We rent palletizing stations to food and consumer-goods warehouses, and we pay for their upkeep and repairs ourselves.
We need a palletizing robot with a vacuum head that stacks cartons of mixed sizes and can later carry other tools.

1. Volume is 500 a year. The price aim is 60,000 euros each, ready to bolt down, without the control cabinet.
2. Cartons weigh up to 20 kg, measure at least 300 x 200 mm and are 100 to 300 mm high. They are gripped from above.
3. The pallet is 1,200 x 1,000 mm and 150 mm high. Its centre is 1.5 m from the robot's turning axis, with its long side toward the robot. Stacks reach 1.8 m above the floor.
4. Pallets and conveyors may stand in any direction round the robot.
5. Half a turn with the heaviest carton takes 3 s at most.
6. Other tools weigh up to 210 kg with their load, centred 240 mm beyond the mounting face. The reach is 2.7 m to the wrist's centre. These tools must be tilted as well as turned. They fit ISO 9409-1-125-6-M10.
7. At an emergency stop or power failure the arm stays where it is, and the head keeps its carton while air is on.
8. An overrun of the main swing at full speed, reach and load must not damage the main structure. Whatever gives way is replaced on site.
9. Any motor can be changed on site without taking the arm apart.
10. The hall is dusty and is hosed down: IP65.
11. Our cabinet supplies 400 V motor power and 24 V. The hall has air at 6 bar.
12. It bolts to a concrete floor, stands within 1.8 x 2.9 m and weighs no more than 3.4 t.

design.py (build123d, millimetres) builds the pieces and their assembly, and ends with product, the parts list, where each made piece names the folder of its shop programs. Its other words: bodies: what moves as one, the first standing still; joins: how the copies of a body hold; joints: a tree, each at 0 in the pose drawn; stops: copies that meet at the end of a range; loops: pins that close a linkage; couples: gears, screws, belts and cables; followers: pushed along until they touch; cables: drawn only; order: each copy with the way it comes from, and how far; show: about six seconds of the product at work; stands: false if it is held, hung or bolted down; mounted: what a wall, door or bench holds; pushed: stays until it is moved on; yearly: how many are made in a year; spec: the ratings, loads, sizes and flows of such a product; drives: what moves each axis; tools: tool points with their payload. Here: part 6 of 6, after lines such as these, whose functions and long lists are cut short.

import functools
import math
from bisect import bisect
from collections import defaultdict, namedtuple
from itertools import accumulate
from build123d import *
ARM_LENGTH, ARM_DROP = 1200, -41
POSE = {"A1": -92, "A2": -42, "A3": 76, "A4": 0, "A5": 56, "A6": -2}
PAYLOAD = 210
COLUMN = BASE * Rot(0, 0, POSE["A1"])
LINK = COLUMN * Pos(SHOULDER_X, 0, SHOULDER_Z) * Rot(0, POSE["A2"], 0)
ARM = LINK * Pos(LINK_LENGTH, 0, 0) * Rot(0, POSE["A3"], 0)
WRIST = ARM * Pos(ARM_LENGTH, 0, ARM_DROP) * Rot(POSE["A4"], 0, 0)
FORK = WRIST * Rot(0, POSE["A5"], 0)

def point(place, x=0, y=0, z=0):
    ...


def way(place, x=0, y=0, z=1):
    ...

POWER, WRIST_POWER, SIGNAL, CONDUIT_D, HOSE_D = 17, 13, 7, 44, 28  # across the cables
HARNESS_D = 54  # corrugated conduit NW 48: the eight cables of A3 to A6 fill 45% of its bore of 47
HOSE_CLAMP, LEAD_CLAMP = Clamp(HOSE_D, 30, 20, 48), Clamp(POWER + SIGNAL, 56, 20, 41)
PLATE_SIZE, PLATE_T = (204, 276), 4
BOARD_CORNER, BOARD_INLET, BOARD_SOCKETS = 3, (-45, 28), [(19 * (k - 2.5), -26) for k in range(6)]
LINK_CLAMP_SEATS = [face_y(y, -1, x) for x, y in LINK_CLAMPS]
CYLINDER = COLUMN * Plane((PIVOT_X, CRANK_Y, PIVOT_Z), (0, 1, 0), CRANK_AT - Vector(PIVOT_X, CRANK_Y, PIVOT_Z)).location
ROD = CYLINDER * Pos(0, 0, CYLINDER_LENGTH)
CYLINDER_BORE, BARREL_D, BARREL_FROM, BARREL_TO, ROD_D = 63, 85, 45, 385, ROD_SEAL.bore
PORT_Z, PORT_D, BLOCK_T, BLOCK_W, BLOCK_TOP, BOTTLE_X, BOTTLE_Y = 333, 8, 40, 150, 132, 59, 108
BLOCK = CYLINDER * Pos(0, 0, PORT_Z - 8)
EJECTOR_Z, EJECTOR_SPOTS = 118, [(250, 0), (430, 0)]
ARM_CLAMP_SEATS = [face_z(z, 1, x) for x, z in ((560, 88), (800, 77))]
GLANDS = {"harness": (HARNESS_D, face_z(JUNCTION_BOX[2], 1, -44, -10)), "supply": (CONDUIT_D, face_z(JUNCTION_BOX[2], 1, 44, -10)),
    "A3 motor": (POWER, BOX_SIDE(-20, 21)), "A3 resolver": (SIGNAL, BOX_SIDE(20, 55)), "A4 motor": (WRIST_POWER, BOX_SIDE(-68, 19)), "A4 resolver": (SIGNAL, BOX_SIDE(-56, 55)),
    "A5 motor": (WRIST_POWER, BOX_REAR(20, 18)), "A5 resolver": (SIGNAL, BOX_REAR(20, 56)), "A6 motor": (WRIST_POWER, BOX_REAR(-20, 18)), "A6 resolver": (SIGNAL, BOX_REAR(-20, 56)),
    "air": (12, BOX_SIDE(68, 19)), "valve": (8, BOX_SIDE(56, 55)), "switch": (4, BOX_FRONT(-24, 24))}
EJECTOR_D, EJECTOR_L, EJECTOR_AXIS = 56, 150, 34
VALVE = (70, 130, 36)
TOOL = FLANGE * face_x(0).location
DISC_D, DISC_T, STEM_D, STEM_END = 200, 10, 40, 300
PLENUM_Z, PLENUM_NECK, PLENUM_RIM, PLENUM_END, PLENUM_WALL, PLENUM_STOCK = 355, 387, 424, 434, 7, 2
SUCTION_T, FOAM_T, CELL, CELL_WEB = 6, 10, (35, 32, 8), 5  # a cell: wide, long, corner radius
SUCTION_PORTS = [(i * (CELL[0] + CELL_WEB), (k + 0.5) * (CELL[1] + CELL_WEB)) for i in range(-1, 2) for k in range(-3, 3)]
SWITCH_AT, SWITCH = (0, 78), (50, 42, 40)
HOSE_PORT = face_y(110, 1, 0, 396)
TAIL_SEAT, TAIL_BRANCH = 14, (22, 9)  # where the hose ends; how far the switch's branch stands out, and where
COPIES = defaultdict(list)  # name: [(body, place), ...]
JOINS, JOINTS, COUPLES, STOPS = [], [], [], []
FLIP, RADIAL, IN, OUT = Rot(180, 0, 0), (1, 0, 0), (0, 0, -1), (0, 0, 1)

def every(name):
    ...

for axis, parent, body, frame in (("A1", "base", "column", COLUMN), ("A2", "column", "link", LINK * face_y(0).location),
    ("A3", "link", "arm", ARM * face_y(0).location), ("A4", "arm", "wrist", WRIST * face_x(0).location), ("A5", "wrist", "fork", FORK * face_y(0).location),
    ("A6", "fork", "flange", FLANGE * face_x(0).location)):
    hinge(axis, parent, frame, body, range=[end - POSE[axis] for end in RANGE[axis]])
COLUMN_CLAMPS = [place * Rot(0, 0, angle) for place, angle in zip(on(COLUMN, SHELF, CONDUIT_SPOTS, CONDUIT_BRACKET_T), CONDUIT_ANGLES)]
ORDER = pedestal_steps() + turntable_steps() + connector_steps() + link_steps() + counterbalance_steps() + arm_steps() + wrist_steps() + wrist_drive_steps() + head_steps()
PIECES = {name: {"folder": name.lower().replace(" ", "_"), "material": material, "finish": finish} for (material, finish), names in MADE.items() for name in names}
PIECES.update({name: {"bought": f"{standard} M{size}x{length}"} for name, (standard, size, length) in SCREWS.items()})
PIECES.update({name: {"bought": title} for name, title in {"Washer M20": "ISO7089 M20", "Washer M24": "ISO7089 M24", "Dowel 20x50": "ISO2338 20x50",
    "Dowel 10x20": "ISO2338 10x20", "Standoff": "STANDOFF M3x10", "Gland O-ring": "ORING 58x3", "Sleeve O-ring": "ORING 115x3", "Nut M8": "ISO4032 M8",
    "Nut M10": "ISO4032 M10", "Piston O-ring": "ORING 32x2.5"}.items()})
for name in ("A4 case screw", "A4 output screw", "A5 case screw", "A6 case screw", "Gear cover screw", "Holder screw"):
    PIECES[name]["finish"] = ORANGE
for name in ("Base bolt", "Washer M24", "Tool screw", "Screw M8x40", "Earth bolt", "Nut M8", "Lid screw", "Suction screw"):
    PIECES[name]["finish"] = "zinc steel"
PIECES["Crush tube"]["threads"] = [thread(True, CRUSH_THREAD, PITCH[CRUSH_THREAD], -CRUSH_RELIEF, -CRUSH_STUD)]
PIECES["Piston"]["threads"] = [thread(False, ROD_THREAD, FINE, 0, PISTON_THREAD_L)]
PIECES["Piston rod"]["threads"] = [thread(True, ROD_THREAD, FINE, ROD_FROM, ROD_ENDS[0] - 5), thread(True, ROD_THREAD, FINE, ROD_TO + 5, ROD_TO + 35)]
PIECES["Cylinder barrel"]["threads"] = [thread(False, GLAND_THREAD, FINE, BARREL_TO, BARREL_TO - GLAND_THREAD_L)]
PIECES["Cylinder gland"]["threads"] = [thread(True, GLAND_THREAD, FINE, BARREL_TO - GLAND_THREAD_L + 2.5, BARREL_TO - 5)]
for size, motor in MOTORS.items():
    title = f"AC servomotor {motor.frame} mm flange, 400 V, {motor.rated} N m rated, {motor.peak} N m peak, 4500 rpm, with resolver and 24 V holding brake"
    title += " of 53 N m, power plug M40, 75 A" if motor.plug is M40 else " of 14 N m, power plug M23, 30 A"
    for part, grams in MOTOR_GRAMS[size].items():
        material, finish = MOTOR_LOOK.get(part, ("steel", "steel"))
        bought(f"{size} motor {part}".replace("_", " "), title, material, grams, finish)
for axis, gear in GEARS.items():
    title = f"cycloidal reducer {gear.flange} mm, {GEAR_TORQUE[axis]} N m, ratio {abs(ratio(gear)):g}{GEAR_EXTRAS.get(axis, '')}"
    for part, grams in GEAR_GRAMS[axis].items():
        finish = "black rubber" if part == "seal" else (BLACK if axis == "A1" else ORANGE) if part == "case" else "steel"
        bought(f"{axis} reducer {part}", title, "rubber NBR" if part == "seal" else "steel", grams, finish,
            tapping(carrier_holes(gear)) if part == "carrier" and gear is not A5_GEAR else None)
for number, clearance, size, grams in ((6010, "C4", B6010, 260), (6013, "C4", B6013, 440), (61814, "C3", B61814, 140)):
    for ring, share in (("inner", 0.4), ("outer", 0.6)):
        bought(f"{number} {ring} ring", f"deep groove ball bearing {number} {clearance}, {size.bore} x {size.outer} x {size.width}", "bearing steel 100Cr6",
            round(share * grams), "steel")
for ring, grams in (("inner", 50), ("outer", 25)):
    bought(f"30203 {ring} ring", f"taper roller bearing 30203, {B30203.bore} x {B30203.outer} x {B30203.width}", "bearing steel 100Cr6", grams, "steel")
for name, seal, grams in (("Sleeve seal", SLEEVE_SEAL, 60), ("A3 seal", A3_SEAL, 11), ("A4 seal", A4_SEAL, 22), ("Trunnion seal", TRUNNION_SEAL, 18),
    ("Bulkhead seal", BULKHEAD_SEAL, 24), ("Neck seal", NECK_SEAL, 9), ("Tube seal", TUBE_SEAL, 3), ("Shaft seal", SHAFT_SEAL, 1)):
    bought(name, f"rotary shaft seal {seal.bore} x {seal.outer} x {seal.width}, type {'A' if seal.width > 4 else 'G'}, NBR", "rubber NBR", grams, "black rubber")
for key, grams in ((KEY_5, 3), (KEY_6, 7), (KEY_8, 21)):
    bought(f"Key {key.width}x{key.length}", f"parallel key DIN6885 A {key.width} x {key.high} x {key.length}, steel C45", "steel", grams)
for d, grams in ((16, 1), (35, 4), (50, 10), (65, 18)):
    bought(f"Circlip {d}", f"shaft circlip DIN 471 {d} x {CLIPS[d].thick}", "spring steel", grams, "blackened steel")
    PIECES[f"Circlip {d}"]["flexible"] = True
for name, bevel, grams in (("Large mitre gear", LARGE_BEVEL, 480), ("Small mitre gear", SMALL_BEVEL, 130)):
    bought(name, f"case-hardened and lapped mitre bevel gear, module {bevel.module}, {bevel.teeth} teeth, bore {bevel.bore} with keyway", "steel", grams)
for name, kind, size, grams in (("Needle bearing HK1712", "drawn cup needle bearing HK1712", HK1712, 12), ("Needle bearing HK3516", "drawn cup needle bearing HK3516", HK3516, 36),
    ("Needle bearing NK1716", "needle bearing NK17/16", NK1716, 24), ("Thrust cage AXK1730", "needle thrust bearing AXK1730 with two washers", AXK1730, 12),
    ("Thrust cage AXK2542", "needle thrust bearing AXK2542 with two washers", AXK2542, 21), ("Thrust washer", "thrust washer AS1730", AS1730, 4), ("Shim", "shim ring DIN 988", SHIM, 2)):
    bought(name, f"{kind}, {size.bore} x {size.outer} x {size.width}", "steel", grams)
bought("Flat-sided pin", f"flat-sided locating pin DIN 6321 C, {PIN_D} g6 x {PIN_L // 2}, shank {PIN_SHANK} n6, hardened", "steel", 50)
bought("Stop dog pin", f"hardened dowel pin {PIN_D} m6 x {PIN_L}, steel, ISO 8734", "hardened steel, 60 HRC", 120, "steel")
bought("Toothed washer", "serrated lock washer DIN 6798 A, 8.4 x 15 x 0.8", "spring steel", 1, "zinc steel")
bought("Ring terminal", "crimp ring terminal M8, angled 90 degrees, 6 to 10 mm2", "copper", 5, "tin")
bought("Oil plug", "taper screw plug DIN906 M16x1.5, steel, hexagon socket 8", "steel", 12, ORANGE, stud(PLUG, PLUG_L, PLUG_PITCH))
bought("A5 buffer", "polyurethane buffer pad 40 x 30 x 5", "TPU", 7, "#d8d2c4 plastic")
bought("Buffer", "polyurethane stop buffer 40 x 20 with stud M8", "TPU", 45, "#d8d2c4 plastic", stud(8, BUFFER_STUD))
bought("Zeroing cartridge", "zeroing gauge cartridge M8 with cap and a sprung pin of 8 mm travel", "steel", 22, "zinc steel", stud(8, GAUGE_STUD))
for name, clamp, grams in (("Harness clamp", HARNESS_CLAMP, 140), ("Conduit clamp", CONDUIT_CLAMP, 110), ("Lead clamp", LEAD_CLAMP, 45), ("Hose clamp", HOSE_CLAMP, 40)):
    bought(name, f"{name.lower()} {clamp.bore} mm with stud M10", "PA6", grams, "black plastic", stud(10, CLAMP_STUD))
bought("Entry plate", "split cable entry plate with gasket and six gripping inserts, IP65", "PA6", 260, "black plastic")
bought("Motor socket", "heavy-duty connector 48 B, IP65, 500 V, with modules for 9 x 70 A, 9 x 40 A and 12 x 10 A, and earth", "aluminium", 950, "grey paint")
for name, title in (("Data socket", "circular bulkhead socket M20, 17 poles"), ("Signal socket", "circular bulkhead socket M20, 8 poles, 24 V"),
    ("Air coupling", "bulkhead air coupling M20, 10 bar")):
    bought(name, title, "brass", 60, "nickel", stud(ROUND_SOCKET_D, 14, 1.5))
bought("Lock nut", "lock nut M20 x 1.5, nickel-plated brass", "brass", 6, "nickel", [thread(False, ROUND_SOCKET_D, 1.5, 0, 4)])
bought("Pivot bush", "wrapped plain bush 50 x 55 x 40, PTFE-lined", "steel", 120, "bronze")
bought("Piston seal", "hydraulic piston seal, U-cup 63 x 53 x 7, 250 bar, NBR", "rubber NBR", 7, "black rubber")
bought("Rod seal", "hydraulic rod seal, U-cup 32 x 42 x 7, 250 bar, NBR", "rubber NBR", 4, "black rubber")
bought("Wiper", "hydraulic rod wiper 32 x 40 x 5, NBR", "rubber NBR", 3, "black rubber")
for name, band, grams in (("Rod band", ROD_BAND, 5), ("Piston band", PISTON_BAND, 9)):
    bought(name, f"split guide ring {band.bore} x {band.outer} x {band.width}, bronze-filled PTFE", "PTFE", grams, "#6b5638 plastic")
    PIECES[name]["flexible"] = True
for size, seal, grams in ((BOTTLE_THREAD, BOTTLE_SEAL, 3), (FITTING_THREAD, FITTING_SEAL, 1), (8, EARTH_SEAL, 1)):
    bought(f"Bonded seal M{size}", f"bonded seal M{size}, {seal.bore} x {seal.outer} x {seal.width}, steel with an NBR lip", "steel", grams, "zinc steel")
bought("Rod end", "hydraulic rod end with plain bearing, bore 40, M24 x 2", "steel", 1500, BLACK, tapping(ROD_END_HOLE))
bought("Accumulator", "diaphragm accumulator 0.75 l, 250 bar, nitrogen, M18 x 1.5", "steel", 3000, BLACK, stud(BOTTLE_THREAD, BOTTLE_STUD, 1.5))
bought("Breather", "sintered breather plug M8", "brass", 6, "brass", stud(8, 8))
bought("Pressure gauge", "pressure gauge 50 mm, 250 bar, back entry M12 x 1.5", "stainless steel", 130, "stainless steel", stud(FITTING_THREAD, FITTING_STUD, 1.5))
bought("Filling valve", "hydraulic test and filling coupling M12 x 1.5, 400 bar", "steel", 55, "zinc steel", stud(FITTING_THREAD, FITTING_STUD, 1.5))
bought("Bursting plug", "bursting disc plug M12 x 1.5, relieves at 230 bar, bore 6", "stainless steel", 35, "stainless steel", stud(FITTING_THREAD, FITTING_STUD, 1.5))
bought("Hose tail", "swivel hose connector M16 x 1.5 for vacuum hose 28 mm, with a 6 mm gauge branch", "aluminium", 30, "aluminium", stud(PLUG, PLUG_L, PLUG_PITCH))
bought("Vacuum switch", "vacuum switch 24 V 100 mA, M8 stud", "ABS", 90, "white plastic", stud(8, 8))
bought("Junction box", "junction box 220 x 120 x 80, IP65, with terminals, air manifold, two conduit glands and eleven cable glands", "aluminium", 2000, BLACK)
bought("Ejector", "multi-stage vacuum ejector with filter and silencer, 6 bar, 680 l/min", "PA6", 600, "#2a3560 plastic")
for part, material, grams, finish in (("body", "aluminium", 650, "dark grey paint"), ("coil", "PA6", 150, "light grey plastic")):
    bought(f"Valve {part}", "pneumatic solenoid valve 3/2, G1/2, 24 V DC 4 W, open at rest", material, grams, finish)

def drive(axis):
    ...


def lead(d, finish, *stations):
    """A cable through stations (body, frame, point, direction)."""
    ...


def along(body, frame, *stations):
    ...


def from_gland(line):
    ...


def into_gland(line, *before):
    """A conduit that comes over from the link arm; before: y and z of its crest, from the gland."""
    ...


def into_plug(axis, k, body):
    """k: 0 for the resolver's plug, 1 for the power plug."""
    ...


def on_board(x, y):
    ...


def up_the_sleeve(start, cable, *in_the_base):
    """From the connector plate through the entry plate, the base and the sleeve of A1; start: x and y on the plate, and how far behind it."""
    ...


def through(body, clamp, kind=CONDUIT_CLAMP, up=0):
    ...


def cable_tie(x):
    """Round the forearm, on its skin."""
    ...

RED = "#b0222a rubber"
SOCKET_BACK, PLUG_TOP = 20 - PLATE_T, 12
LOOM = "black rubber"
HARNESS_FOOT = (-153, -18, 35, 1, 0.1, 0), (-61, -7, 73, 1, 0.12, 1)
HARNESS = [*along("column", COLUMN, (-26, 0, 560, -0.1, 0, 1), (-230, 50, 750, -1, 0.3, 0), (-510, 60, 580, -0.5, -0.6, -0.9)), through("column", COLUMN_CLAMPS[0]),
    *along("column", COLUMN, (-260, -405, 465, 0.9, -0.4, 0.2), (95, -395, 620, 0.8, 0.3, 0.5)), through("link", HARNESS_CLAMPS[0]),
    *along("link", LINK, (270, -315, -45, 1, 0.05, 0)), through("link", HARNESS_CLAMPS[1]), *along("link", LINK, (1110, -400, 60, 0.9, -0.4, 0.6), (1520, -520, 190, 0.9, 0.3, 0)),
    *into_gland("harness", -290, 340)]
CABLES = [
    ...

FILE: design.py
    lead(HARNESS_D, LOOM, *up_the_sleeve((27, -13, SOCKET_BACK), "harness", *HARNESS_FOOT), *HARNESS),
    *(lead(SIGNAL, LOOM, *up_the_sleeve(on_board(*BOARD_SOCKETS[k]), "harness", *HARNESS_FOOT), *HARNESS) for k in (0, 2, 3, 5)),
    lead(CONDUIT_D, LOOM, *up_the_sleeve((-18, -85, 14 - PLATE_T), "supply", (-108, 36, 28, 1, -0.1, 0), (-11, 15, 68, 1, -0.3, 1)),
        *along("column", COLUMN, (29, 0, 600, 0, 0, 1), (-220, 90, 790, -1, 0.3, 0), (-550, 100, 640, -0.5, -0.2, -0.85)), through("column", COLUMN_CLAMPS[1]),
        *along("column", COLUMN, (-320, -430, 420, 1, -0.1, 0), (200, -450, 440, 1, 0, 0.2)), *(through("link", LINK * face.location) for face in LINK_CLAMP_SEATS),
        *along("link", LINK, (1230, -480, 60, 0.8, 0, 0.6)),
        *into_gland("supply", -160, 150)),
    *(lead(GLANDS[f"{axis} {line}"][0], RED if axis == "A3" and k else LOOM, from_gland(f"{axis} {line}"), into_plug(axis, k, "arm")) for axis in ("A3", "A5", "A6")
        for k, line in enumerate(("resolver", "motor"))),
    *(lead(GLANDS[f"A4 {line}"][0], LOOM, from_gland(f"A4 {line}"), *along("arm", ARM, (-130 - 14 * k, 165, 40, 0, -0.1, -1), (-130 - 14 * k, 125, -170, 0, -0.2, -1),
        (-200, 50 - 20 * k, -232, -1, -0.4, 0)), into_plug("A4", k, "arm")) for k, line in enumerate(("resolver", "motor"))),
    lead(GLANDS["air"][0], RED, from_gland("air"), *along("arm", ARM, (135, 200, 60, 0, 0.4, -1), (90, 255, -140, 0.2, 0, -1), (200, 215, -185, 1, -0.4, 0),
        (315, 130, ARM_DROP - VALVE[1] / 2, 0, 0, 1))),
    lead(12, LOOM, *along("arm", ARM, (315, 130, ARM_DROP + VALVE[1] / 2, 0, 0, 1), (230, 70, 135, -0.9, -0.4, 0.1), (195, 25, 160, 0, -1, 0),
        (265, 0, 168, 1, 0, 0))),
    lead(GLANDS["valve"][0], RED, from_gland("valve"), *along("arm", ARM, (120, 180, 100, 0.3, 0.4, -0.85), (210, 200, -13, 1, 0, -0.4), (368, 185, -35, 0.5, -0.4, -0.5),
        (368, 152, -71, 0, -1, 0))),
    lead(HOSE_D, LOOM, *along("arm", ARM, (420, 0, EJECTOR_Z + EJECTOR_AXIS, 1, 0, 0),
        *((*tuple(face.offset(HOSE_CLAMP.height).origin), 1, 0, 0) for face in ARM_CLAMP_SEATS), (830, 0, 108, 1, 0, 0.05)),
        *along("wrist", WRIST, (-120, 55, 215, 1, 0.2, -0.1)), *along("fork", FORK, (110, 100, 275, 0.9, 0.1, 0.3)),
        *along("flange", TOOL, (125, 280, 130, 0, 0, 1), (105, 285, 345, -0.4, -0.5, 0.8)), ("flange", TOOL * HOSE_PORT.location, (0, 0, TAIL_SEAT), IN)),
    lead(GLANDS["switch"][0], LOOM, from_gland("switch"), *along("arm", ARM, (250, -38, 140, 1, 0, -0.05), (340, -38, 135, 1, 0, -0.1), (560, -32, 104, 1, 0, 0), (830, -30, 95, 1, 0, 0.05)),
        *along("wrist", WRIST, (-120, 35, 215, 1, 0.2, -0.1)), *along("fork", FORK, (110, 80, 275, 0.9, 0.1, 0.3)),
        *along("flange", TOOL, (105, 270, 110, -0.2, -0.2, 1), (-10, 80, STEM_END - SWITCH[2], 0, 0, 1))),
    lead(6, "light grey plastic", *along("flange", TOOL, (10, SWITCH_AT[1] + SWITCH[1] / 2, STEM_END - 15, 0, 1, 0), (6, 130, 325, 0, 0, 1)),
        ("flange", TOOL * HOSE_PORT.location, (0, *TAIL_BRANCH), (0, -1, 0))),
    *(cable_tie(x) for x in (220, 520, 780, 838)),
]

FLOWS = [
    {"of": "oil", "bar": 175, "in": point(CYLINDER, 0, (CYLINDER_BORE + ROD_D) / 4, PORT_Z - 20), "out": point(BLOCK, BOTTLE_X, BOTTLE_Y, -BLOCK_T / 2), "bore": 6},
    {"of": "air", "bar": 0.6, "in": point(TOOL, *SUCTION_PORTS[8], PLENUM_END + SUCTION_T / 2), "out": point(TOOL * HOSE_PORT.location), "bore": 1.5},
]

BODIES = defaultdict(list)
for name, copies in COPIES.items():
    for its_name, (body, _) in zip(every(name), copies):
        BODIES[body].append(its_name)

product = {
    "name": "Six-axis palletizing robot, 210 kg, on a pedestal, with a vacuum head",
    "yearly": 500,
    "pieces": PIECES,
    "bodies": dict(BODIES),
    "joins": JOINS,
    "joints": JOINTS,
    "loops": [{"between": ["rod", "link"], "at": point(ROD), "axis": way(ROD, 1, 0, 0)}],
    "couples": COUPLES,
    "stops": STOPS,
    "followers": [{"joint": "stop ring", "between": ["Stop ring-1", "Stop dog-1"], "pushed": True}],
    "drives": [drive(axis) for axis in POSE],
    # The robot's rated load at its rated centre; this head takes cartons of 20 kg.
    "tools": [{"on": "Mounting flange-1", "at": point(TOOL, 0, 0, 240), "payload_kg": PAYLOAD}],
    "cables": CABLES,
    "order": ORDER,
    "show": [
        {"move": {"A2": -24, "A3": 8, "A5": 16}, "seconds": 1},
        {"move": {"A1": 185, "A2": -40, "A3": 30, "A5": 10, "A6": 90}, "seconds": 2},
        {"move": {"A2": -14, "A3": 28, "A5": -14}, "seconds": 0.8},
        {"move": {"A2": -42, "A3": 10, "A4": 50, "A5": -10}, "seconds": 0.8},
        {"move": {"A1": 0, "A2": -24, "A3": 8, "A4": 0, "A5": 16, "A6": 0}, "seconds": 2},
        {"move": {"A2": 0, "A3": 0, "A5": 0}, "seconds": 1},
    ],
    # The robot's 1068 kg, with 610 for the floor plate, 670 for the pedestal and 12 for the head. The rear box, with the resolver board and the backs of
    # the sockets, is sealed by the gaskets of plate and lid and by the entry plate.
    "spec": {"grams": 2360000, "volts": 400, "ip": 65, "mates": [["Mounting flange-1", "PCD 125"]], "flows": FLOWS},
    "stands": False,
    "mounted": ["Floor plate-1"],
}
